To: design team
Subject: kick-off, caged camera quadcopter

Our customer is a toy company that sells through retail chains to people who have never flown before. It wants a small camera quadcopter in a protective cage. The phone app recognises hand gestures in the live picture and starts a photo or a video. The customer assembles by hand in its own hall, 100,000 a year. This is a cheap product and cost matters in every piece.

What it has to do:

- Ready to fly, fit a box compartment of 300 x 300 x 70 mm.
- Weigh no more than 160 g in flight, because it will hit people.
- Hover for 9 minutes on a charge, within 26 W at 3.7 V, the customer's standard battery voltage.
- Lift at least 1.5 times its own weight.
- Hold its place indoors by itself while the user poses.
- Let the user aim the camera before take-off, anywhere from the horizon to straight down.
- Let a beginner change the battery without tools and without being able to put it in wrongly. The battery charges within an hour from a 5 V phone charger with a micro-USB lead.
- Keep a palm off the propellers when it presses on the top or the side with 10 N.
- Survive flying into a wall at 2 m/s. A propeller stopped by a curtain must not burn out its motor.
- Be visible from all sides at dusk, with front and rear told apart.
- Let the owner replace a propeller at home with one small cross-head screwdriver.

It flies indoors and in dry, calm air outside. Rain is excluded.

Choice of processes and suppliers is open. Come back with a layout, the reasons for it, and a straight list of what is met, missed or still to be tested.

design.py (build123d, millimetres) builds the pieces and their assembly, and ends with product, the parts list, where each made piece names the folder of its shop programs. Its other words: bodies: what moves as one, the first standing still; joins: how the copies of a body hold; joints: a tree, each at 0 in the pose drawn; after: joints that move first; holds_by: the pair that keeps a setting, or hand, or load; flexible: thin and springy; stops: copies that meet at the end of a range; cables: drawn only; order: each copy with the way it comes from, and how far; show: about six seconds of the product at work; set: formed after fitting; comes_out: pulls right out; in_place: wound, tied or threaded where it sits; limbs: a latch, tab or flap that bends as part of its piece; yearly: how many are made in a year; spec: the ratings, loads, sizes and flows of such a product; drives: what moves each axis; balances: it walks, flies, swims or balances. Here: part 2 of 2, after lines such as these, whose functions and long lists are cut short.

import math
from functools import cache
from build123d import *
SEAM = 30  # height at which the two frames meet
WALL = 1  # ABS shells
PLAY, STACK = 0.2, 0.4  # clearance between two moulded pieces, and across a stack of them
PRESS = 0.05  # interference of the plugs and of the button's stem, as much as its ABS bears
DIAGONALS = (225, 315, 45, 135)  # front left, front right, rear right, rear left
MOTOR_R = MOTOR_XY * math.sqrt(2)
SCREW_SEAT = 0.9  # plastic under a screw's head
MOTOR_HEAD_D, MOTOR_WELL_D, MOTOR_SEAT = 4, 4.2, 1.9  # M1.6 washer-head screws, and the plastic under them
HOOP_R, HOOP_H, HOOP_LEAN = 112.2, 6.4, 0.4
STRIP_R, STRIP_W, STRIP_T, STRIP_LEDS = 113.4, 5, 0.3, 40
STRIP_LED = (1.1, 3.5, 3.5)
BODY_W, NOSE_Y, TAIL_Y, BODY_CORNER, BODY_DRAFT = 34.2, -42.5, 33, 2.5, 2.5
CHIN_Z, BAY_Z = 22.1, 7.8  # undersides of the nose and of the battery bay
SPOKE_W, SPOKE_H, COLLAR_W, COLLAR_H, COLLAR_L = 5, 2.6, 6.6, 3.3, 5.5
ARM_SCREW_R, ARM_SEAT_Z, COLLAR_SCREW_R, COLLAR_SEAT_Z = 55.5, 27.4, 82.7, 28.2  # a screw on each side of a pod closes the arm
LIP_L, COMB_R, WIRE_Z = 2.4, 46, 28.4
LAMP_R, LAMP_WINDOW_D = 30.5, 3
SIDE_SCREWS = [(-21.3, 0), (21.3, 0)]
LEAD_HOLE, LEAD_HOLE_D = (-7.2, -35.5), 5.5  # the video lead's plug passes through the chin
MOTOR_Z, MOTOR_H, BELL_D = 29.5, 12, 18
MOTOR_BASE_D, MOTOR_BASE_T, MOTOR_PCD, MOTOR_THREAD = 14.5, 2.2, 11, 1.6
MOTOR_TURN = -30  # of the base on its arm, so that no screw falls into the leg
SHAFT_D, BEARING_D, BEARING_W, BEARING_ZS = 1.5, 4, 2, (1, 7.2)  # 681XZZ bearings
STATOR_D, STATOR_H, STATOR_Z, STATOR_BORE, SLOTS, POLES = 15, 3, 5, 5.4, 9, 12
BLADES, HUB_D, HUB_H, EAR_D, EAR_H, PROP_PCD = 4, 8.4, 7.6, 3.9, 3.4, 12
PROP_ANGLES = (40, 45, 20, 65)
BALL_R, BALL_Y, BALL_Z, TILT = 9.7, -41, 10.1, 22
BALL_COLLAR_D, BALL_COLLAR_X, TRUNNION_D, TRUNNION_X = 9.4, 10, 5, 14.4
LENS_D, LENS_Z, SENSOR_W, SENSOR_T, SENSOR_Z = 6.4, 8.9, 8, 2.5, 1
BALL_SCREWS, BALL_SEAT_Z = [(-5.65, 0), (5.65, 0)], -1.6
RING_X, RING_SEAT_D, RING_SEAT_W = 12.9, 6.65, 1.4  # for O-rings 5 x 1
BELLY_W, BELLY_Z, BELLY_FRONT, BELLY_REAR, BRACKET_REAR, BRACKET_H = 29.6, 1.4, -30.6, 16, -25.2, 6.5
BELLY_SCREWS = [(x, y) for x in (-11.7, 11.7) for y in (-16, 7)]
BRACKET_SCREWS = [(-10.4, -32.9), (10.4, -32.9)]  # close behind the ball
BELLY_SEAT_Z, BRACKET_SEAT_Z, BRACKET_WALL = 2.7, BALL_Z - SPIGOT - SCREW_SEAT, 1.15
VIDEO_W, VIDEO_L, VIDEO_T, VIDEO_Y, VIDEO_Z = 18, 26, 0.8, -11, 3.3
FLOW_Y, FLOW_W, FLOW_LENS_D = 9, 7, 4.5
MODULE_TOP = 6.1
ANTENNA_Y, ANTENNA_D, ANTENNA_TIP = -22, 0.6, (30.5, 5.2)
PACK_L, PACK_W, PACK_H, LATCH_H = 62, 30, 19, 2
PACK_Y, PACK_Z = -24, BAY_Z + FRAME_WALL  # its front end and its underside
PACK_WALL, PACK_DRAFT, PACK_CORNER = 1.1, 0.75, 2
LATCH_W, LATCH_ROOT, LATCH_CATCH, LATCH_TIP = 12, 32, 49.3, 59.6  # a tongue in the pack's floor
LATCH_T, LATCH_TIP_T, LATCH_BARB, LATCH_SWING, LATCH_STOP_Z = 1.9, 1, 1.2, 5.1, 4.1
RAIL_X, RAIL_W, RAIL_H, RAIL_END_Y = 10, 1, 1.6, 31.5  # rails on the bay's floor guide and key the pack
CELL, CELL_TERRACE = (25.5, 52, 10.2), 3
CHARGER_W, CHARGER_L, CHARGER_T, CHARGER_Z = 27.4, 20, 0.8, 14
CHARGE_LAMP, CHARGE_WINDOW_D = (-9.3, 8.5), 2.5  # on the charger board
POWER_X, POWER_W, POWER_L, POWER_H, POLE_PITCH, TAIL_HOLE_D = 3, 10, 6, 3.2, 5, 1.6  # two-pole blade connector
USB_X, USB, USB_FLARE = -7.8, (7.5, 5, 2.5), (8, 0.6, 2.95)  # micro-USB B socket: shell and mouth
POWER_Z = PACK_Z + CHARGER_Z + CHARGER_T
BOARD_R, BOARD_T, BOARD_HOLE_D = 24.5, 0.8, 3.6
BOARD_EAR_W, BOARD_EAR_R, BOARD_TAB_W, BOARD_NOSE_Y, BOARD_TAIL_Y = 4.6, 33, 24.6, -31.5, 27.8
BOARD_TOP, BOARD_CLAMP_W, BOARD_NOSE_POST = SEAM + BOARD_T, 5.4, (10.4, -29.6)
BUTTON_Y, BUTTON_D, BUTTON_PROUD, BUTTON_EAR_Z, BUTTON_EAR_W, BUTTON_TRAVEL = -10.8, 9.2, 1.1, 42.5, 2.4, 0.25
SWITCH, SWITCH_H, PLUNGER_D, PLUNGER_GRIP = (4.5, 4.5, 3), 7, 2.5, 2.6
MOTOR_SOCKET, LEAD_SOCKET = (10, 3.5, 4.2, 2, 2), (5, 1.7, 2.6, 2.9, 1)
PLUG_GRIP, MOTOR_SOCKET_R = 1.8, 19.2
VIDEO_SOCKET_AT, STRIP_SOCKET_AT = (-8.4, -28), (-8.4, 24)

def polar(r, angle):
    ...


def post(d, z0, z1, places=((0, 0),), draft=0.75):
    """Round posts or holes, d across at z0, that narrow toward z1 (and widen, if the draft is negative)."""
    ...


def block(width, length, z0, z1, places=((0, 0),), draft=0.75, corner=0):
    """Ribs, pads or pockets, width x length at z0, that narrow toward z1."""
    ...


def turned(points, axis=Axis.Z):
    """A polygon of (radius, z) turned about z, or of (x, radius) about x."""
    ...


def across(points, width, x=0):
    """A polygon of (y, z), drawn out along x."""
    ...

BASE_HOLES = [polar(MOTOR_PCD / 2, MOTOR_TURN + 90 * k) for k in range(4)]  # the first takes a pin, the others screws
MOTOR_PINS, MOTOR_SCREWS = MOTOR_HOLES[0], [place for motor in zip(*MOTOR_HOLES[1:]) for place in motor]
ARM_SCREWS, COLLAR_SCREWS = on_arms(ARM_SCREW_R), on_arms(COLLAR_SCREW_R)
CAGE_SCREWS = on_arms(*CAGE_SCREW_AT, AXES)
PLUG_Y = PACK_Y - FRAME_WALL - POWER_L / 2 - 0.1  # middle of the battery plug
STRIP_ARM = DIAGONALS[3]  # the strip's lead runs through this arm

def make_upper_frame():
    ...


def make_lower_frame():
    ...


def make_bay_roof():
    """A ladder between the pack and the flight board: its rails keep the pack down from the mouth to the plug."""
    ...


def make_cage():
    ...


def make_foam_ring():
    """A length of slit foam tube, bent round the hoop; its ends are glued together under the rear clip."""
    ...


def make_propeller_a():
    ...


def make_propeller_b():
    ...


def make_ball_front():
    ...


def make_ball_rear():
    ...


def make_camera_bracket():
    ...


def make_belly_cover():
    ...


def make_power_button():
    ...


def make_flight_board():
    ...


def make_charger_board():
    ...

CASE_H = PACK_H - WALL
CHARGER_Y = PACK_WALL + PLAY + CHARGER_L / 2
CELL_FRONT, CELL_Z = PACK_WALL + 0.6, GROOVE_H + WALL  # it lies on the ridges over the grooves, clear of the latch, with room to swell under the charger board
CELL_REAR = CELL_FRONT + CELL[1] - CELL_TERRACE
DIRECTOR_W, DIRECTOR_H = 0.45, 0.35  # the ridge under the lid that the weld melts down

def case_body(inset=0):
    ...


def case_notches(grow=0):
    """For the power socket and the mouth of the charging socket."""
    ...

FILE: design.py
@cache
def make_battery_case():
    inner = CELL[0] / 2 + PLAY
    with BuildPart() as ribs:
        add(block(2, PACK_WALL, CHARGER_Z, 0, [(side * (inner + 1.15), y) for side in (-1, 1) for y in (6, CHARGER_L - 2)], -0.5))
        add(block(2, PACK_WALL, CHARGER_Z + 2, 0, [(side * (inner + 1.15), CHARGER_Y + CHARGER_L / 2 + 0.15 + PACK_WALL / 2) for side in (-1, 1)], -0.5))
        add(block(2.4, PACK_WALL, CELL_Z + 3, 0, [(side * RAIL_X, CELL_REAR + PLAY + PACK_WALL / 2) for side in (-1, 1)], 0))
        add(across([(LATCH_ROOT - 9, 0), (LATCH_ROOT, 0), (LATCH_ROOT, LATCH_T), (LATCH_ROOT - 6, LATCH_T), (LATCH_ROOT - 9, WALL)], 2 * RAIL_X))  # stiffens the latch's root
        add(case_body(WALL / 2), mode=Mode.INTERSECT)
    with BuildPart() as case:
        add(case_body())
        add(case_body(PACK_WALL), mode=Mode.SUBTRACT)
        add(ribs.part)
        add(case_notches(), mode=Mode.SUBTRACT)
        # the latch: a tapered tongue in a window of the floor, with its barb and the thumb's ribs
        add(block(LATCH_W + 2, LATCH_TIP + 1 - LATCH_ROOT, 0, WALL, [(0, (LATCH_TIP + 1 + LATCH_ROOT) / 2)], 0), mode=Mode.SUBTRACT)
        add(across([(LATCH_ROOT, 0), (LATCH_TIP, 0), (LATCH_TIP, LATCH_TIP_T), (LATCH_ROOT, LATCH_T)], LATCH_W))
        add(across([(LATCH_CATCH - 3, 0), (LATCH_CATCH - 0.5, -LATCH_BARB), (LATCH_CATCH, -LATCH_BARB), (LATCH_CATCH, 0)], LATCH_W - 1))
        add(block(LATCH_W - 1, 1.2, 0, -LATCH_H, [(0, LATCH_TIP - 0.8 - 2.4 * k) for k in range(2)], 2))
        with BuildPart(mode=Mode.PRIVATE) as grip:  # ribs to pull it by
            add(block(0.8, 1, CASE_H, 3, [(side * PACK_W / 2, PACK_L - PACK_CORNER - 0.6 - 1.9 * k) for side in (-1, 1) for k in range(2)], 0.5))
        add(grip.part)
    return case.part


@cache
def lid_plate():
    lip = PACK_W / 2 - 1.5 * PACK_WALL - 0.1
    with BuildPart() as lid:
        add(block(PACK_W, PACK_L, CASE_H, PACK_H, [(0, PACK_L / 2)], 2, PACK_CORNER))
        chamfer(lid.edges().group_by(Axis.Z)[-1], WALL / 2)
        add(block(PACK_WALL, 12, CASE_H, CASE_H - 1.2, [(side * lip, y) for side in (-1, 1) for y in (32, 52)], 0))  # these locate it
        add(block(2.4, PACK_WALL, CASE_H, CASE_H - 1.2, [(-9, PACK_L - 1.5 * PACK_WALL - 0.1), (9, PACK_L - 1.5 * PACK_WALL - 0.1), (11, 1.5 * PACK_WALL + 0.1)], 0))
        add(post(1.8, CASE_H, CHARGER_Z + CHARGER_T + 0.05, [(side * (lip - 1), CHARGER_L - 2) for side in (-1, 1)]))  # these keep the board down
        add(post(1.9, CASE_H, LATCH_STOP_Z, [(-3, LATCH_TIP - 2)], 0.75))
        with BuildSketch(Plane.XY.offset(CASE_H)):
            with Locations((CHARGE_LAMP[0], CHARGER_Y + CHARGE_LAMP[1])):  # the charge lamp shows here
                Circle(CHARGE_WINDOW_D / 2)
            with Locations(*[(0, PACK_L / 2 + 5 * k) for k in range(-1, 4)]):  # vents
                SlotOverall(16, 1.5)
        extrude(amount=WALL, mode=Mode.SUBTRACT)
    return lid.part


def lid_ridge(inset, draft):
    """A ridge under the lid, all round but for the sockets' notches."""
    with BuildPart() as ridge:
        for offset, lean_in, mode in ((inset, draft, Mode.ADD), (inset + DIRECTOR_W, -draft, Mode.SUBTRACT)):
            add(block(PACK_W - 2 * offset, PACK_L - 2 * offset, CASE_H, CASE_H - DIRECTOR_H, [(0, PACK_L / 2)], lean_in, PACK_CORNER - offset / 2), mode=mode)
        add(case_notches(), mode=Mode.SUBTRACT)
    return ridge.part


def lid_as_moulded():
    """Before the weld, the lid stands on its energy director, which runs along the middle of the case's rim."""
    return lid_plate() + lid_ridge((PACK_WALL - DIRECTOR_W) / 2, 25)


@cache
def make_battery_lid():
    """After the weld, the director's melt lies as a bead inside the case's rim."""
    return lid_plate() + lid_ridge(PACK_WALL, 5)


# ================================================================ Bought parts

def screw(d, length, head_d, head_h, tip):
    with BuildPart() as bolt:
        add(turned([(0, -length), (d / 2 - tip / 2, -length), (d / 2, tip - length), (d / 2, 0), (head_d / 2, 0), (head_d / 2, head_h / 2), (head_d / 3, head_h), (0, head_h)]))
        with BuildSketch(Plane.XY.offset(head_h)):
            Rectangle(head_d / 2, 0.4)
            Rectangle(0.4, head_d / 2)
        extrude(amount=-head_h / 2, mode=Mode.SUBTRACT)
    return bolt.part


def make_frame_screw():
    return screw(1.7, 6, 3.2, 1.4, 1.36)


def make_small_screw():
    return screw(1.4, 5, 2.7, 1.16, 1.12)


def make_motor_screw():
    return screw(MOTOR_THREAD, 4, 2.8, 1.2, 0.2) + post(MOTOR_HEAD_D, 0, 0.4, draft=0)


def make_propeller_screw():
    return screw(MOTOR_THREAD, 5, 3.2, 1.3, 0.2)


def make_friction_ring():
    with BuildPart() as ring:
        Torus(TRUNNION_D / 2 + 0.5, 0.5)
    return ring.part


BELL_HOLES = [polar(PROP_PCD / 2, a) for a in (45, 225)]
BELL_TOP_T, BELL_BOSS_T, BELL_WALL, BELL_JOINT_Z, BELL_SKIRT_Z = 0.9, 2.2, 0.4, 8.8, 3.5
LEADS_ANGLE = MOTOR_TURN + 225  # the motor's leads leave between two spokes of its base


def make_motor_base():
    low, high = BEARING_ZS
    seat, tube, top = BEARING_D / 2, STATOR_BORE / 2, high + BEARING_W
    with BuildPart() as base:
        with BuildSketch():
            with PolarLocations(0, 2, MOTOR_TURN, 180):
                Rectangle(MOTOR_PCD, 2)
            with Locations(*BASE_HOLES):
                Circle((MOTOR_BASE_D - MOTOR_PCD) / 2)
                Circle(MOTOR_THREAD / 2, mode=Mode.SUBTRACT)
            Circle(tube, mode=Mode.SUBTRACT)
        extrude(amount=MOTOR_BASE_T)
        add(turned([(seat, 0), (tube + 0.3, 0), (tube + 0.3, STATOR_Z), (tube, STATOR_Z), (tube, top),
                    (seat, top), (seat, high), (seat - 0.3, high), (seat - 0.3, low + BEARING_W), (seat, low + BEARING_W)]))
    return base.part


def make_motor_stator():
    with BuildPart() as stator:
        with BuildSketch(Plane.XY.offset(STATOR_Z)):
            Circle(STATOR_D / 2)
            Circle(STATOR_D / 2 - 0.6, mode=Mode.SUBTRACT)
            with PolarLocations(STATOR_D / 2, SLOTS, LEADS_ANGLE + 180 / SLOTS):
                Rectangle(2, 1.1, mode=Mode.SUBTRACT)
            with PolarLocations(STATOR_D / 3, SLOTS, LEADS_ANGLE):
                Rectangle(STATOR_D / 3 - 0.6, 1.1)
            Circle(STATOR_BORE / 2 + 0.8)
            Circle(STATOR_BORE / 2, mode=Mode.SUBTRACT)
        extrude(amount=STATOR_H)
        with BuildPart(mode=Mode.PRIVATE) as coil:
            with BuildSketch(Plane.YZ.offset(STATOR_BORE / 2 + 1.1)):
                with Locations((0, STATOR_Z + STATOR_H / 2)):
                    RectangleRounded(2.2, STATOR_H + 1.2, 0.8)
            extrude(amount=2.7)
        with PolarLocations(0, SLOTS, LEADS_ANGLE):
            add(coil.part)
    return stator.part


def make_motor_bell():
    """The aluminium top of the rotor."""
    r, shaft, under, hub = BELL_D / 2, SHAFT_D / 2, MOTOR_H - BELL_TOP_T, BEARING_ZS[1] + BEARING_W + 0.05
    with BuildPart() as bell:
        add(turned([(shaft, hub), (shaft + 0.3, hub), (shaft + 0.9, under), (r - BELL_WALL - 0.6, under), (r - BELL_WALL, under - 0.7), (r - BELL_WALL, BELL_JOINT_Z), (r, BELL_JOINT_Z),
                    (r, MOTOR_H - 1), (r - 0.8, MOTOR_H), (shaft, MOTOR_H)]))
        add(post(2 * MOTOR_THREAD, MOTOR_H - BELL_BOSS_T, under, BELL_HOLES, 0))
        with BuildSketch(Plane.XY.offset(MOTOR_H - BELL_BOSS_T)):  # cooling windows
            with Locations(*[polar(PROP_PCD / 2 - 0.3, a + b) for a in (45, 225) for b in (45, 90, 135)]):
                Circle(1.8)
            with Locations(*BELL_HOLES):
                Circle(MOTOR_THREAD / 2)
        extrude(amount=BELL_BOSS_T, mode=Mode.SUBTRACT)
    return bell.part


def make_motor_ring():
    """The rotor's steel ring with its magnets."""
    r = BELL_D / 2
    with BuildPart() as ring:
        add(turned([(r - BELL_WALL, BELL_SKIRT_Z), (r, BELL_SKIRT_Z), (r, BELL_JOINT_Z), (r - BELL_WALL, BELL_JOINT_Z)]))
        with BuildSketch(Plane.XY.offset(STATOR_Z - 0.3)):
            with PolarLocations(r - 0.8, POLES):
                Rectangle(0.9, 3)
        extrude(amount=STATOR_H + 0.6)
    return ring.part


def make_motor_shaft():
    r, groove = SHAFT_D / 2, BEARING_ZS[0] - 0.35
    return turned([(0, 0.2), (r, 0.2), (r, groove), (r - 0.2, groove), (r - 0.2, groove + 0.3), (r, groove + 0.3), (r, MOTOR_H + 3.8), (r - 0.2, MOTOR_H + 4), (0, MOTOR_H + 4)])


def make_motor_bearing():
    bore, r = SHAFT_D / 2, BEARING_D / 2
    face = [(bore, 0), (bore + 0.35, 0), (bore + 0.35, 0.15), (r - 0.35, 0.15), (r - 0.35, 0), (r, 0)]
    return turned(face + [(x, BEARING_W - z) for x, z in face[::-1]])


def make_motor_clip():
    with BuildPart() as clip:
        with BuildSketch():
            Circle(1.4)
            Circle(SHAFT_D / 2 - 0.2, mode=Mode.SUBTRACT)
            Rectangle(2, 0.9, align=(Align.MIN, Align.CENTER), mode=Mode.SUBTRACT)
        extrude(amount=0.3)
    return clip.part


def make_led_strip():  # its ends are taped together, so that it stays on the hoop
    with BuildPart() as strip:
        with BuildSketch(Plane.XZ):
            with Locations((STRIP_R, 0)):
                Rectangle(STRIP_T, STRIP_W, align=(Align.MIN, Align.CENTER))
        revolve(axis=Axis.Z)
        with PolarLocations(STRIP_R + STRIP_T + STRIP_LED[0] / 2 - 0.05, STRIP_LEDS, 180 / STRIP_LEDS):
            Box(*STRIP_LED)
    return strip.part


def make_camera_module():
    with BuildPart() as camera:
        add(block(SENSOR_W, SENSOR_W, SENSOR_Z, SENSOR_Z + SENSOR_T, draft=0, corner=0.5))
        r = LENS_D / 2
        add(turned([(0, SENSOR_Z + 1), (r, SENSOR_Z + 1), (r, LENS_Z - 0.2), (r - 0.2, LENS_Z), (1.5, LENS_Z), (1, LENS_Z - 0.5), (0, LENS_Z - 0.2)]))
    return camera.part


def make_flow_camera():
    with BuildPart() as camera:
        add(block(FLOW_W, FLOW_W, BELLY_Z + WALL, MODULE_TOP, draft=0, corner=0.5))
        add(post(FLOW_LENS_D, BELLY_Z + 0.2, MODULE_TOP, draft=0))
    return camera.part


def make_video_board():
    with BuildPart() as board:
        add(block(VIDEO_W, VIDEO_L, 0, VIDEO_T, draft=0, corner=1))
        add(block(12, 11, VIDEO_T, MODULE_TOP - VIDEO_Z, draft=0, corner=0.6))  # screening can
        add(block(8, 3, VIDEO_T, VIDEO_T + 1.2, [(0, end * (VIDEO_L / 2 - 2.5)) for end in (-1, 1)], 0))  # sockets of the two cameras
    return board.part


def make_antenna():
    pad = VIDEO_Z + VIDEO_T + ANTENNA_D / 2
    with BuildPart() as wire:
        with BuildLine(Plane.XZ) as path:
            FilletPolyline((VIDEO_W / 2 - 2, pad), (VIDEO_W / 2 + 1.2, pad), (BELLY_W / 2 - 0.3, BELLY_Z + 0.3), (BELLY_W / 2 + 2, BELLY_Z + 0.1), ANTENNA_TIP, radius=2)
        with BuildSketch(Plane(path.line @ 0, z_dir=path.line % 0)):
            Circle(ANTENNA_D / 2)
        sweep()
    return wire.part


def make_cell():
    with BuildPart() as cell:
        with BuildSketch(Plane.XZ):
            with Locations((0, CELL[2] / 2)):
                RectangleRounded(CELL[0], CELL[2], 1.5)
        extrude(amount=CELL_TERRACE - CELL[1])
        add(block(CELL[0] - 1, CELL_TERRACE, CELL[2] / 2 - 1, CELL[2] / 2, [(0, CELL[1] - CELL_TERRACE / 2)], 0))  # the sealed end, where its leads leave
    return cell.part


POLE_XS = (-POLE_PITCH / 2, POLE_PITCH / 2)  # plus, minus


def make_battery_socket():  # its contact springs, which press on the blades, are left out
    with BuildPart() as socket:
        add(block(POWER_W, POWER_L, 0, POWER_H, [(0, POWER_L / 2)], 0))
        with BuildSketch(Plane.XY.offset(0.4)):  # each slot opens in a funnel
            with Locations(*[(x, 0) for x in POLE_XS]):
                Polygon((0.8, 0), (0.35, 0.9), (0.35, POWER_L - 1), (-0.35, POWER_L - 1), (-0.35, 0.9), (-0.8, 0), align=None)
        extrude(amount=POWER_H - 0.8, mode=Mode.SUBTRACT)
    return socket.part


def make_battery_plug():
    """A right-angle header under the flight board, with pointed blades."""
    top, tip, low, high = SEAM - POWER_Z, POWER_L / 2 + 5.5, 0.7, POWER_H - 0.7
    with BuildPart() as header:
        add(block(POWER_W, POWER_L, 0, top, draft=0))
        chamfer(header.edges().group_by(Axis.Z)[0], 0.5)
        for x in POLE_XS:
            add(across([(0, low), (tip - 1, low), (tip, low + 0.5), (tip, high - 0.5), (tip - 1, high), (0, high)], 0.5, x))
        add(post(TAIL_HOLE_D - PLAY, top, top + BOARD_T + 1, [(x, 0) for x in POLE_XS], 0))
    return header.part


def make_charging_socket():  # micro-USB B
    with BuildPart() as socket:
        for (width, length, height), y in ((USB_FLARE, 0), (USB, USB_FLARE[1])):
            with BuildSketch(Plane.XZ.offset(-y)):
                with Locations((0, USB[2] / 2)):
                    RectangleRounded(width, height, 0.7)
            extrude(amount=-length)
        add(block(USB[0] - 0.6, 7, 0.35, USB[2] - 0.3, draft=0), mode=Mode.SUBTRACT)
        add(block(5, 3, 1.3, 1.9, [(0, 2.3)], 0))
    return socket.part


def plug_nose(size, tight=0):
    """What enters a socket whose mouth is toward +x; the rib keys it."""
    width, back, front, height, _ = size
    length = front + back - 1.2
    return block(length, width - 1.4 + tight, 0.35, height - 0.55, [(front - length / 2, 0)], 0) + block(length, 0.6, 0.35, height - 0.25, [(front - length / 2, width / 4)], 0)


def socket(size):
    width, back, front, height, _ = size
    return block(front + back, width, 0, height, [((front - back) / 2, 0)], 0) - plug_nose(size)


def plug(size):
    width, _, front, height, _ = size
    return plug_nose(size, PRESS) + block(PLUG_GRIP, width - 1.4, 0.2, height, [(front + PLUG_GRIP / 2, 0)], 0)


def make_motor_socket():
    return socket(MOTOR_SOCKET)


def make_motor_plug():
    return plug(MOTOR_SOCKET)


def make_lead_socket():
    return socket(LEAD_SOCKET)


def make_lead_plug():
    return plug(LEAD_SOCKET)


def make_switch_body():
    return block(*SWITCH[:2], 0, SWITCH[2], draft=0) - post(PLUNGER_D + 0.1, 0.7 - BUTTON_TRAVEL, SWITCH[2], draft=0)


def make_switch_plunger():
    return post(PLUNGER_D, 0.7, SWITCH_H, draft=0)


# ================================================================ Places

def from_below(places, z):
    return [Location((x, y, z), (180, 0, 0)) for x, y in places]


MOTORS = [Location((*polar(MOTOR_R, a), MOTOR_Z), (0, 0, a)) for a in DIAGONALS]
ROTORS = [Location((*polar(MOTOR_R, a), MOTOR_Z), (0, 0, turn)) for a, turn in zip(DIAGONALS, PROP_ANGLES)]
MOTOR_SOCKETS = [Location((*polar(MOTOR_SOCKET_R, a), BOARD_TOP), (0, 0, a)) for a in DIAGONALS]
LEAD_SOCKETS = [Location((*VIDEO_SOCKET_AT, BOARD_TOP), (0, 0, -90)), Location((*STRIP_SOCKET_AT, BOARD_TOP), (0, 0, 90))]
BALL = Location((0, BALL_Y, BALL_Z), (90 + TILT, 0, 0))
PACK = Pos(0, PACK_Y, PACK_Z)
HERE = Location()

if __name__ == "__main__":
    base, stator, bell, bearing, clip = make_motor_base(), make_motor_stator(), make_motor_bell(), make_motor_bearing(), make_motor_clip()
    magnet_ring, shaft = make_motor_ring(), make_motor_shaft()
    frame_screw, small_screw, motor_screw, prop_screw = make_frame_screw(), make_small_screw(), make_motor_screw(), make_propeller_screw()
    motor_socket, motor_plug, lead_socket, lead_plug, ring = make_motor_socket(), make_motor_plug(), make_lead_socket(), make_lead_plug(), make_friction_ring()
    assembly = Compound(children=[
        HERE * make_lower_frame(),  # Lower frame-1
        HERE * make_upper_frame(),  # Upper frame-1
        HERE * make_bay_roof(),  # Bay roof-1
        HERE * make_cage(),  # Cage-1
        HERE * make_foam_ring(),  # Foam ring-1
        Location((0, 0, SEAM), (0, 0, STRIP_ARM)) * make_led_strip(),  # LED strip-1
        *[place * base for place in MOTORS],  # Motor base
        *[place * stator for place in MOTORS],  # Motor stator
        *[place * Pos(0, 0, z) * bearing for place in MOTORS for z in BEARING_ZS],  # Motor bearing
        *[place * bell for place in ROTORS],  # Motor bell
        *[place * magnet_ring for place in ROTORS],  # Motor ring
        *[place * shaft for place in ROTORS],  # Motor shaft
        *[place * Pos(0, 0, BEARING_ZS[0] - 0.35) * clip for place in ROTORS],  # Motor clip
        *[place * Pos(0, 0, MOTOR_H) * make_propeller_b() for place in ROTORS[0::2]],  # Propeller B
        *[place * Pos(0, 0, MOTOR_H) * make_propeller_a() for place in ROTORS[1::2]],  # Propeller A
        *[place * Pos(x, y, MOTOR_H + EAR_H) * prop_screw for place in ROTORS for x, y in BELL_HOLES],  # Propeller screw
        *[place * motor_screw for place in from_below(MOTOR_SCREWS, MOTOR_Z - MOTOR_SEAT)],  # Motor screw
        *[place * frame_screw for place in from_below(SIDE_SCREWS, SEAM - SCREW_SEAT) + from_below(ARM_SCREWS, ARM_SEAT_Z - SCREW_SEAT) + from_below(BRACKET_SCREWS, BRACKET_SEAT_Z)],  # Frame screw
        *[place * frame_screw for place in from_below(CAGE_SCREWS, SEAM - SCREW_SEAT)],  # Frame screw
        Pos(0, 0, SEAM) * make_flight_board(),  # Flight board-1
        *[place * motor_socket for place in MOTOR_SOCKETS],  # Motor socket
        *[place * motor_plug for place in MOTOR_SOCKETS],  # Motor plug
        *[place * lead_socket for place in LEAD_SOCKETS],  # Lead socket
        *[place * lead_plug for place in LEAD_SOCKETS],  # Lead plug
        Pos(0, BUTTON_Y, BOARD_TOP) * make_switch_body(),  # Switch body-1
        Pos(0, BUTTON_Y, BOARD_TOP) * make_switch_plunger(),  # Switch plunger-1
        HERE * make_power_button(),  # Power button-1
        Pos(POWER_X, PLUG_Y, POWER_Z) * make_battery_plug(),  # Battery plug-1
        HERE * make_belly_cover(),  # Belly cover-1
        HERE * make_camera_bracket(),  # Camera bracket-1
        *[place * small_screw for place in from_below(BELLY_SCREWS, BELLY_SEAT_Z) + from_below(COLLAR_SCREWS, SEAM - COLLAR_H)],  # Small screw
        *[BALL * place * small_screw for place in from_below(BALL_SCREWS, BALL_SEAT_Z)],  # Small screw
        BALL * make_ball_front(),  # Ball front-1
        BALL * make_ball_rear(),  # Ball rear-1
        BALL * make_camera_module(),  # Camera module-1
        *[Location((side * RING_X, BALL_Y, BALL_Z), (0, 90, 0)) * ring for side in (-1, 1)],  # Friction ring
        Pos(0, VIDEO_Y, VIDEO_Z) * make_video_board(),  # Video board-1
        Pos(0, FLOW_Y, 0) * make_flow_camera(),  # Flow camera-1
        Pos(0, ANTENNA_Y, 0) * make_antenna(),  # Antenna-1
        PACK * make_battery_case(),  # Battery case-1
        PACK * make_battery_lid(),  # Battery lid-1
        PACK * Pos(0, CELL_FRONT, CELL_Z) * make_cell(),  # Cell-1
        PACK * Pos(0, CHARGER_Y, CHARGER_Z) * make_charger_board(),  # Charger board-1
        Pos(POWER_X, PACK_Y + PLAY, POWER_Z) * make_battery_socket(),  # Battery socket-1
        Pos(USB_X, PACK_Y + CHARGER_Y - CHARGER_L / 2 - USB_FLARE[1] - 0.1, POWER_Z) * make_charging_socket(),  # Charging socket-1
    ])


# ================================================================ Product

def copies(name, *numbers):
    return [f"{name}-{n}" for n in numbers]


def tapped(holes, z0, z1):
    return [{"male": False, "d": MOTOR_THREAD, "pitch": 0.35, "from": [x, y, z0], "to": [x, y, z1]} for x, y in holes]


def point(place, x, y, z):
    return [round(v, 2) for v in (place * Pos(x, y, z)).position]


def direction(place, x, y, z):
    return [round(a - b, 3) for a, b in zip((place * Pos(x, y, z)).position, place.position)]


def lead(d, colour, *ways):
    """A wire through (point, direction) pairs on the airframe; a body's name may stand before a pair."""
    return {"d": d, "finish": f"{colour} rubber", "through": [list(way) if len(way) == 3 else ["airframe", *way] for way in ways]}


def in_arm(angle, *stations):
    """Ways in an arm, each as (out, aside, z), and with its direction where that isn't straight outward."""
    along = Rot(0, 0, angle)
    return [(point(along, *at[:3]), direction(along, *(at[3:] or (1, 0, 0)))) for at in stations]


def phase_lead(angle, phase):
    """It drops into the comb, passes the arm's screw boss and rises under the bell to the winding."""
    y, z, (x_end, y_end) = phase * MOTOR_SOCKET[4], BOARD_TOP + 1.1, polar(5, LEADS_ANGLE)
    beside_boss = {-1: (-2.6, SEAM - 1.05), 0: (-2.5, SEAM + 0.1), 1: (2.5, SEAM + 0.1)}[phase]
    y_end += 1.15 * phase
    return lead(1.1, ("black", "red", "white")[phase + 1], *in_arm(
        angle, (MOTOR_SOCKET_R + MOTOR_SOCKET[2] + PLUG_GRIP, y, z), (BOARD_EAR_R, y, z - 0.3), (COMB_R, y, WIRE_Z), (ARM_SCREW_R, *beside_boss),
        (MOTOR_R + x_end - 3.4, y_end + 0.3 * (phase > 0), SEAM + 1 - 0.7 * (phase < 0), 1, -0.2 * (phase > 0), 0.4), (MOTOR_R + x_end, y_end, MOTOR_Z + STATOR_Z - 0.6, 1, 0, 1.6)))


def strip_lead():
    """A flat three-core lead, given by its thickness. It is laid before the motor, under which it passes."""
    x, y = STRIP_SOCKET_AT[0], STRIP_SOCKET_AT[1] + LEAD_SOCKET[2] + PLUG_GRIP
    turn, low, z = 2.6, SEAM - 0.7, WIRE_Z - 1.2
    return lead(0.8, "black", ([x, y, BOARD_TOP + 1.5], [0, 1, 0]), ([x - turn, y + turn, BOARD_TOP + 1.1], [-1, 0, -0.2]), ([x - 2 * turn, y, BOARD_TOP], [0, -1, -0.3]), ([x - 2 * turn, y - 6.8, low], [0, -1, 0]),
                *in_arm(STRIP_ARM, (BOARD_R + 0.3, -1.6, low, 1, 1, 0), (LAMP_R + 1, 2.5, WIRE_Z, 1, 0, -0.2), (BOARD_EAR_R + 4, 2.1, z), (COMB_R, MOTOR_SOCKET[4], z), (ARM_SCREW_R, 2.7, SEAM - 1.2),
                        (MOTOR_R - 5, -1.1, z), (MOTOR_R + 4, 0.6, z + 0.6, 1, 0.15, 0.2), (COLLAR_SCREW_R, 2, SEAM), (COLLAR_SCREW_R + 6, 0, SEAM), (HOOP_R - 9, 0, SEAM), (STRIP_R, 0, low)))


def video_lead(core, colour):
    """It comes down through the chin and arches over the ball into the bracket."""
    (x, y), slot, aside = LEAD_HOLE, (BRACKET_REAR + BELLY_FRONT) / 2, 0.85 * core
    down = [0, 0, -1]
    return lead(0.8, colour, ([VIDEO_SOCKET_AT[0] + core * LEAD_SOCKET[4], VIDEO_SOCKET_AT[1] - LEAD_SOCKET[2] - PLUG_GRIP, BOARD_TOP + 1.5], [0, -1, 0]),
                ([x - 0.8 + aside, y, CHIN_Z + 6.5], down), ([x - 0.8 + aside, y, CHIN_Z - 1.2], down), ([x + 2.9, y + 1.5, CHIN_Z - 5 + aside], [1, 0.3, 0]), ([2.8, y + 4.5, CHIN_Z - 1.6 + aside], [1, 0.4, 0]),
                ([7.4 + aside, slot, BALL_Z + BRACKET_H - 0.5], down), ([7.4 + aside, slot, BAY_Z + 0.5], down), ([7.4 + aside, VIDEO_Y - VIDEO_L / 2 + 0.6, VIDEO_Z + VIDEO_T + 0.4], [0, 1, 0]))

def camera_lead():
    """A flat lead, given by its thickness. Its fold in the belly pays out the 12 mm that the tilt takes."""
    back, down, up = direction(BALL, 0, 0, -1), [0, 0, -1], [0, 0, 1]
    first, second, third = (BELLY_FRONT + WALL + 0.5 + 1.8 * k for k in range(3))
    low, high = BELLY_Z + WALL + 1.5, BALL_Z - 2
    return lead(0.2, "orange", ("camera", point(BALL, 0, 0, SENSOR_Z), back), ("camera", point(BALL, 0, 0, -BALL_R), back), ([0, first, BALL_Z + 2], down), ([0, first, low], down),
                ([0, second, low], up), ([0, second, high], up), ([0, third, high], down), ([0, VIDEO_Y - VIDEO_L / 2 + 1, VIDEO_Z + VIDEO_T + 0.9], [0, 1, 0]))


CELL_PADS = [(0.2, -2.3), (10.2, -6.6)]  # plus, minus, on top of the charger board, where an iron reaches them in the open case


def cell_lead(pad, colour):
    """18 AWG: from the cell's sealed end, over the cell and the board."""
    x, top, high, forward = pad[0], CELL_Z + CELL[2] / 2, CASE_H - 1.2, [0, -1, 0]
    ways = [((CELL_REAR + 2.3, top), [0, 0, 1]), ((CELL_REAR + 2.3, high - 5.5), [0, 0, 1]), ((CELL_REAR - 3.2, high), forward), ((CHARGER_Y + pad[1] + 5.5, high), forward),
            ((CHARGER_Y + pad[1], CHARGER_Z + CHARGER_T + 0.7), [0, -1, -0.2])]
    return lead(1.8, colour, *[("battery", point(PACK, x, *at), way) for at, way in ways])


MOTOR = "brushless outrunner motor 1503, 6500 rpm/V, 3.7 V 5 A, 9 slots 12 poles"
SWITCH_NAME = "tactile switch PTS647 4.5 x 4.5 x 7, 1.8 N, 12 V 50 mA"
ROTOR_NAMES = ("front left rotor", "front right rotor", "rear right rotor", "rear left rotor")
PROPELLERS = ("Propeller B-1", "Propeller A-1", "Propeller B-2", "Propeller A-2")
LENS_AXIS = direction(BALL, 0, 0, 1)
ABOVE, BELOW = [0, 0, 1], [0, 0, -1]


def rotor_copies(k):
    return [f"Motor {part}-{k}" for part in ("bell", "ring", "shaft", "clip")]


def motor_copies(k):
    return [f"Motor base-{k}", f"Motor stator-{k}", *copies("Motor bearing", 2 * k - 1, 2 * k), *rotor_copies(k)]


def spin(turns):
    return {name: (-1) ** k * 360 * turns for k, name in enumerate(ROTOR_NAMES)}


product = {
    "name": "Caged camera quadcopter",
    "yearly": 100000,
    "pieces": {
        "Lower frame": {"folder": "lower_frame", "material": "PP", "finish": "black plastic"},
        "Upper frame": {"folder": "upper_frame", "material": "PP", "finish": "#6e6c69 plastic"},
        "Cage": {"folder": "cage", "material": "PP", "finish": "black plastic"},
        "Bay roof": {"folder": "bay_roof", "material": "PP", "finish": "black plastic"},
        "Propeller A": {"folder": "propeller_a", "material": "PP", "finish": "clear"},  # both hands in a clarified grade
        "Propeller B": {"folder": "propeller_b", "material": "PP", "finish": "clear"},
        "Power button": {"folder": "power_button", "material": "ABS", "finish": "#6e6c69 plastic"},
        "Belly cover": {"folder": "belly_cover", "material": "ABS", "finish": "black plastic"},
        "Camera bracket": {"folder": "camera_bracket", "material": "ABS", "finish": "black plastic"},
        "Ball front": {"folder": "ball_front", "material": "ABS", "finish": "black plastic"},
        "Ball rear": {"folder": "ball_rear", "material": "ABS", "finish": "black plastic"},
        "Battery case": {"folder": "battery_case", "material": "ABS", "finish": "black plastic"},
        "Battery lid": {"folder": "battery_lid", "material": "ABS", "finish": "black plastic", "set": True},  # the weld melts its energy director down
        "Flight board": {"folder": "flight_board", "material": "FR4", "finish": "#1d6b3a plastic"},
        "Charger board": {"folder": "charger_board", "material": "FR4", "finish": "#1d6b3a plastic"},
        "Foam ring": {"bought": "slit polyethylene foam tube 17.5 x 3, translucent, 60 kg/m3, 746 long", "material": "foam", "finish": "#eef3ff plastic", "grams": 4.8},
        "Motor base": {"bought": MOTOR, "material": "aluminium", "finish": "dark grey paint", "grams": 0.6, "threads": tapped(BASE_HOLES, 0, MOTOR_BASE_T)},
        "Motor stator": {"bought": MOTOR, "material": "copper", "finish": "copper", "grams": 2.8},  # iron core and winding
        "Motor bearing": {"bought": MOTOR, "material": "steel", "finish": "steel", "grams": 0.12},
        "Motor bell": {"bought": MOTOR, "material": "aluminium", "finish": "aluminium", "grams": 0.63, "threads": tapped(BELL_HOLES, MOTOR_H, MOTOR_H - BELL_BOSS_T)},
        "Motor ring": {"bought": MOTOR, "material": "steel", "finish": "aluminium", "grams": 1.7},
        "Motor shaft": {"bought": MOTOR, "material": "steel", "finish": "steel", "grams": 0.22},
        "Motor clip": {"bought": MOTOR, "material": "steel", "finish": "steel", "grams": 0.01},
        "LED strip": {"bought": "addressable RGB LED strip 5 mm, 40 LEDs 3535, 3.7 V 2 W", "material": "PET", "finish": "white plastic", "grams": 3.6, "flexible": True},
        "Cell": {"bought": "lithium-polymer pouch cell 102552, 3.7 V 1300 mAh 25C, with 18 AWG leads", "material": "aluminium", "finish": "aluminium", "grams": 23.3},
        "Camera module": {"bought": "camera module 480p with lens and flat lead, 3.3 V 0.1 W", "material": "ABS", "finish": "#1c1416 plastic", "grams": 0.5},
        "Flow camera": {"bought": "optical-flow camera module with flat lead, 3.3 V 0.05 W", "material": "ABS", "finish": "black plastic", "grams": 0.3},
        "Video board": {"bought": "WiFi video module 2.4 GHz with three-core lead, 3.7 V 0.7 W", "material": "FR4", "finish": "#1b2f66 paint", "grams": 2},
        "Antenna": {"bought": "wire antenna 2.4 GHz, 0.6 mm", "material": "copper", "finish": "grey plastic", "grams": 0.04, "flexible": True},
        "Switch body": {"bought": SWITCH_NAME, "material": "PA6", "finish": "steel", "grams": 0.1},
        "Switch plunger": {"bought": SWITCH_NAME, "material": "PA6", "finish": "black plastic", "grams": 0.04},
        "Motor socket": {"bought": "Molex Pico-Lock 2.0 socket 205338-0003, 3 poles, 5.5 A", "material": "PA6", "finish": "black plastic", "grams": 0.17},
        "Motor plug": {"bought": "Molex Pico-Lock 2.0 plug 205341-0003, 3 poles, 5.5 A", "material": "PA6", "finish": "black plastic", "grams": 0.13},
        "Lead socket": {"bought": "JST SM03B-SRSS-TB socket, 3 poles, 1 A", "material": "PA6", "finish": "#eee8d5 plastic", "grams": 0.06},
        "Lead plug": {"bought": "JST SHR-03V-S plug, 3 poles, 1 A", "material": "PA6", "finish": "white plastic", "grams": 0.04},
        "Battery plug": {"bought": "blade battery plug, right-angle board header, 2 poles, 5 mm pitch, 20 A", "material": "PA6", "finish": "white plastic", "grams": 0.7},
        "Battery socket": {"bought": "blade battery socket, 2 poles, 5 mm pitch, 20 A", "material": "PA6", "finish": "white plastic", "grams": 0.45},
        "Charging socket": {"bought": "micro-USB B socket Molex 47346-0001, 5 V 1.8 A", "material": "steel", "finish": "steel", "grams": 0.2},
        "Friction ring": {"bought": "ORING 5x1"},
        "Frame screw": {"bought": "TAPPING 1.7x6"},
        "Small screw": {"bought": "TAPPING 1.4x5"},
        "Motor screw": {"bought": "washer-head machine screw M1.6 x 4, cross recess, with a thread-locking patch", "material": "steel", "finish": "blackened steel", "grams": 0.13,
                        "threads": [{"male": True, "d": MOTOR_THREAD, "pitch": 0.35, "from": [0, 0, 0], "to": [0, 0, -4]}]},  # tightened to 0.04 N m
        "Propeller screw": {"bought": "ISO7045 M1.6x5"},  # with a thread-locking patch
    },
    "bodies": {
        "airframe": ["Lower frame-1"],
        **{name: [*rotor_copies(k), PROPELLERS[k - 1], *copies("Propeller screw", 2 * k - 1, 2 * k)] for k, name in enumerate(ROTOR_NAMES, 1)},
        "camera": ["Ball front-1", "Ball rear-1", "Camera module-1", *copies("Small screw", 9, 10)],
        "battery": ["Battery case-1", "Battery lid-1", "Cell-1", "Charger board-1", "Battery socket-1", "Charging socket-1"],
        "button": ["Power button-1", "Switch plunger-1"],
    },
    "joins": [
        ["Battery lid-1", "Battery case-1", "weld"],  # ultrasonic
        ["Cell-1", "Battery case-1", "glue"],  # this and the next two by double-sided tape
        ["Video board-1", "Belly cover-1", "glue"],
        ["Flow camera-1", "Belly cover-1", "glue"],
        ["Camera module-1", "Ball front-1", "glue"],
        ["Battery socket-1", "Charger board-1", "solder"],
        ["Charging socket-1", "Charger board-1", "solder"],
        ["Antenna-1", "Video board-1", "solder"],
        *[[part, "Flight board-1", "solder"] for part in (*copies("Motor socket", 1, 2, 3, 4), *copies("Lead socket", 1, 2), "Switch body-1", "Battery plug-1")],
        ["Power button-1", "Switch plunger-1", "press"],
        *[[f"Motor plug-{k}", f"Motor socket-{k}", "press"] for k in (1, 2, 3, 4)],  # the plug's own latch locks it
        *[[f"Lead plug-{k}", f"Lead socket-{k}", "press"] for k in (1, 2)],
    ],
    "joints": [
        *[{"name": name, "type": "hinge", "on": "airframe", "moves": name, "at": [*polar(MOTOR_R, a), MOTOR_Z + STATOR_Z], "axis": ABOVE} for name, a in zip(ROTOR_NAMES, DIAGONALS)],
        {"name": "tilt", "type": "hinge", "on": "airframe", "moves": "camera", "at": [0, BALL_Y, BALL_Z], "axis": [1, 0, 0], "range": [-TILT, 90 - TILT], "holds_by": ["Friction ring-1", "Ball front-1"]},
        {"name": "battery", "type": "slide", "on": "airframe", "moves": "battery", "at": [0, 0, PACK_Z + PACK_H / 2], "axis": [0, 1, 0], "range": [0, TAIL_Y - PACK_Y + 1], "comes_out": True, "after": {"latch": LATCH_SWING}},  # clear of the bay, it is taken out downward
        {"name": "button", "type": "slide", "on": "airframe", "moves": "button", "at": [0, BUTTON_Y, BUTTON_EAR_Z], "axis": BELOW, "range": [0, BUTTON_TRAVEL], "holds_by": "hand"},  # the switch's spring lifts it back
    ],
    "limbs": [{"name": "latch", "of": "Battery case-1", "box": [[-LATCH_W / 2 - 0.4, LATCH_ROOT + 0.5, -LATCH_H - 1], [LATCH_W / 2 + 0.4, LATCH_TIP + 0.4, LATCH_T + 0.1]],
               "at": point(PACK, 0, LATCH_ROOT + 0.5, LATCH_T / 2), "axis": [1, 0, 0], "range": [0, LATCH_SWING]}],
    "stops": [
        {"joint": "tilt", "at": -TILT, "between": ["Ball front-1", "Camera bracket-1"]},
        {"joint": "tilt", "at": 90 - TILT, "between": ["Ball front-1", "Belly cover-1"]},
        {"joint": "battery", "at": 0, "between": ["Battery case-1", "Lower frame-1"]},
        {"joint": "button", "at": BUTTON_TRAVEL, "between": ["Switch plunger-1", "Switch body-1"]},
    ],
    # 6500 rpm/V gives 1.47 mN m an ampere, and 24,050 rpm unloaded. A rotor lifts 34 g in hover, at 10,000 rpm, 3.2 mN m and 2.5 A;
    # its bridge's shunt and comparator limit it to 4 A, where it lifts 58 g at 13,000 rpm: 232 g in all.
    "drives": [{"joint": name, "by": [f"Motor stator-{k}", f"Motor bell-{k}"], "rated": 0.004, "peak": 0.0055, "speed": 24050 * 6} for k, name in enumerate(ROTOR_NAMES, 1)],
    "balances": True,
    # Supply rails
    #   VBAT 3.7 V, 7 A in hover and 17 A at most: cell, 18 AWG leads, protection on the charger board, blade connector, flight board. It feeds only the main switch and its latch.
    #   VSW 3.7 V, 17 A: VBAT behind four main transistors. A latch chip turns them on or off at each press of the button, without firmware: the button cuts bridges, drivers and controller.
    #   +3V0, 50 mA: regulator on VSW, for controller, radio, inertial sensor and barometer. A thermistor over the pack lets the controller land when it is hot.
    #   VUSB 5 V, 1.6 A: charging socket to the step-down charger, which fills the cell at 1.8 A in about 50 minutes; it can be reached only with the pack out.
    # Loads
    #   Motors 1 to 4: a six-transistor bridge each on VSW, whose gates are pulled off by resistors. At 80 mV over its 20 milliohm shunt a comparator ends the pulse: 4 A at most, also with
    #     the rotor held. Three 1.1 mm leads through the arm, on a 5.5 A plug. Position comes from the back-EMF; no brakes or encoders.
    #   LED strip: VSW through a 1 A resettable fuse, 0.55 A, and a data line; three-core lead through the rear left arm, pod and spoke.
    #   Video board: VSW through a 0.5 A resettable fuse, 0.25 A, and a serial line for the flow data; red (supply), blue (ground) and white (data) leads through the chin. It feeds both cameras by their flat leads.
    "cables": [
        *[phase_lead(angle, phase) for angle in DIAGONALS for phase in (-1, 0, 1)],
        strip_lead(),
        video_lead(-1, "white"), video_lead(0, "blue"), video_lead(1, "red"),
        cell_lead(CELL_PADS[0], "red"), cell_lead(CELL_PADS[1], "black"),
        camera_lead(),
        lead(0.3, "orange", ([0, FLOW_Y - 1.5, MODULE_TOP], [0, -1, 0.6]), ([0, FLOW_Y - FLOW_W / 2 - 2, MODULE_TOP + 0.8], [0, -1, 0]), ([0, VIDEO_Y + VIDEO_L / 2 - 3, VIDEO_Z + VIDEO_T + 1.2], [0, -1, -0.6])),
    ],
    "order": [
        {"put": ["Lower frame-1"]},
        {"put": ["Bay roof-1"], "from": ABOVE, "travel": 15},
        {"group": "bumper", "steps": [{"put": ["Foam ring-1"]}, {"put": ["LED strip-1"], "in_place": "wound"}]},
        {"put": ["@bumper"], "from": ABOVE, "travel": 25},  # its lead is laid into the open spoke, pod and arm
        *[{"put": motor_copies(k), "from": ABOVE, "travel": 20} for k in (1, 2, 3, 4)],
        {"put": copies("Motor screw", *range(1, 13)), "from": BELOW, "travel": 30},
        {"group": "board", "steps": [
            {"put": ["Flight board-1"]},
            {"put": [*copies("Motor socket", 1, 2, 3, 4), *copies("Lead socket", 1, 2)], "from": ABOVE, "travel": 10},
            {"put": ["Switch body-1", "Switch plunger-1"], "from": ABOVE, "travel": 10},
            {"put": ["Battery plug-1"], "from": BELOW, "travel": 10},
            {"put": ["Power button-1"], "from": ABOVE, "travel": 10}]},
        {"put": ["@board"], "from": ABOVE, "travel": 20},
        *[{"put": [f"Motor plug-{k}"], "path": [[*polar(7, a), 0], [0, 0, 15]]} for k, a in enumerate(DIAGONALS, 1)],
        {"put": ["Lead plug-2"], "path": [[0, 4, 0], [0, 0, 15]]},
        {"group": "ball", "steps": [
            {"put": ["Ball front-1"]},
            *[{"put": parts, "from": [-v for v in LENS_AXIS], "travel": 15} for parts in (["Camera module-1"], ["Ball rear-1"], copies("Small screw", 9, 10))],
            {"put": ["Friction ring-1"], "from": [-1, 0, 0], "travel": 5},
            {"put": ["Friction ring-2"], "from": [1, 0, 0], "travel": 5}]},
        {"group": "belly", "steps": [
            {"put": ["Belly cover-1"]},
            {"put": ["Video board-1", "Flow camera-1"], "from": ABOVE, "travel": 15},
            {"put": ["Antenna-1"], "in_place": "threaded"},
            {"put": ["@ball"], "from": ABOVE, "travel": 25},
            {"put": ["Camera bracket-1"], "from": ABOVE, "travel": 20},
            {"put": copies("Frame screw", 7, 8), "from": BELOW, "travel": 15}]},
        {"put": ["@belly"], "from": BELOW, "travel": 25},
        {"put": copies("Small screw", 1, 2, 3, 4), "from": BELOW, "travel": 10},
        {"put": ["Lead plug-1"], "path": [[0, -4, 0], [0, 0, 15]]},
        {"put": ["Upper frame-1"], "from": ABOVE, "travel": 30},
        {"put": [*copies("Frame screw", *range(1, 7)), *copies("Small screw", 5, 6, 7, 8)], "from": BELOW, "travel": 35},
        {"put": list(PROPELLERS), "from": ABOVE, "travel": 15},
        {"put": copies("Propeller screw", *range(1, 9)), "from": ABOVE, "travel": 15},
        {"put": ["Cage-1"], "from": ABOVE, "travel": 30},
        {"put": copies("Frame screw", 9, 10, 11, 12), "from": BELOW, "travel": 30},
        {"group": "charger", "steps": [{"put": ["Charger board-1"]}, {"put": ["Battery socket-1", "Charging socket-1"], "from": ABOVE, "travel": 10}]},
        {"group": "pack", "steps": [{"put": ["Battery case-1"]}, *[{"put": [part], "from": ABOVE, "travel": 25} for part in ("Cell-1", "@charger", "Battery lid-1")]]},  # the cell's leads are soldered before the lid comes
        {"put": ["@pack"], "path": [[0, PACK_L, 0], [0, 0, -35]]},
    ],
    "show": [
        {"move": {"tilt": 90 - TILT}, "seconds": 0.8},
        {"move": {"tilt": -TILT}, "seconds": 1},
        {"move": {"button": BUTTON_TRAVEL, "tilt": 0}, "seconds": 0.4},
        {"move": {"button": 0}, "light": True, "seconds": 0.3},
        {"move": spin(2), "seconds": 1, "steady": True},
        {"move": spin(12), "seconds": 2.5, "steady": True},
    ],
    "spec": {"grams": 130, "size": [255, 255, 62], "volts": 3.7, "watts": 26, "run_hours": 0.15},
}
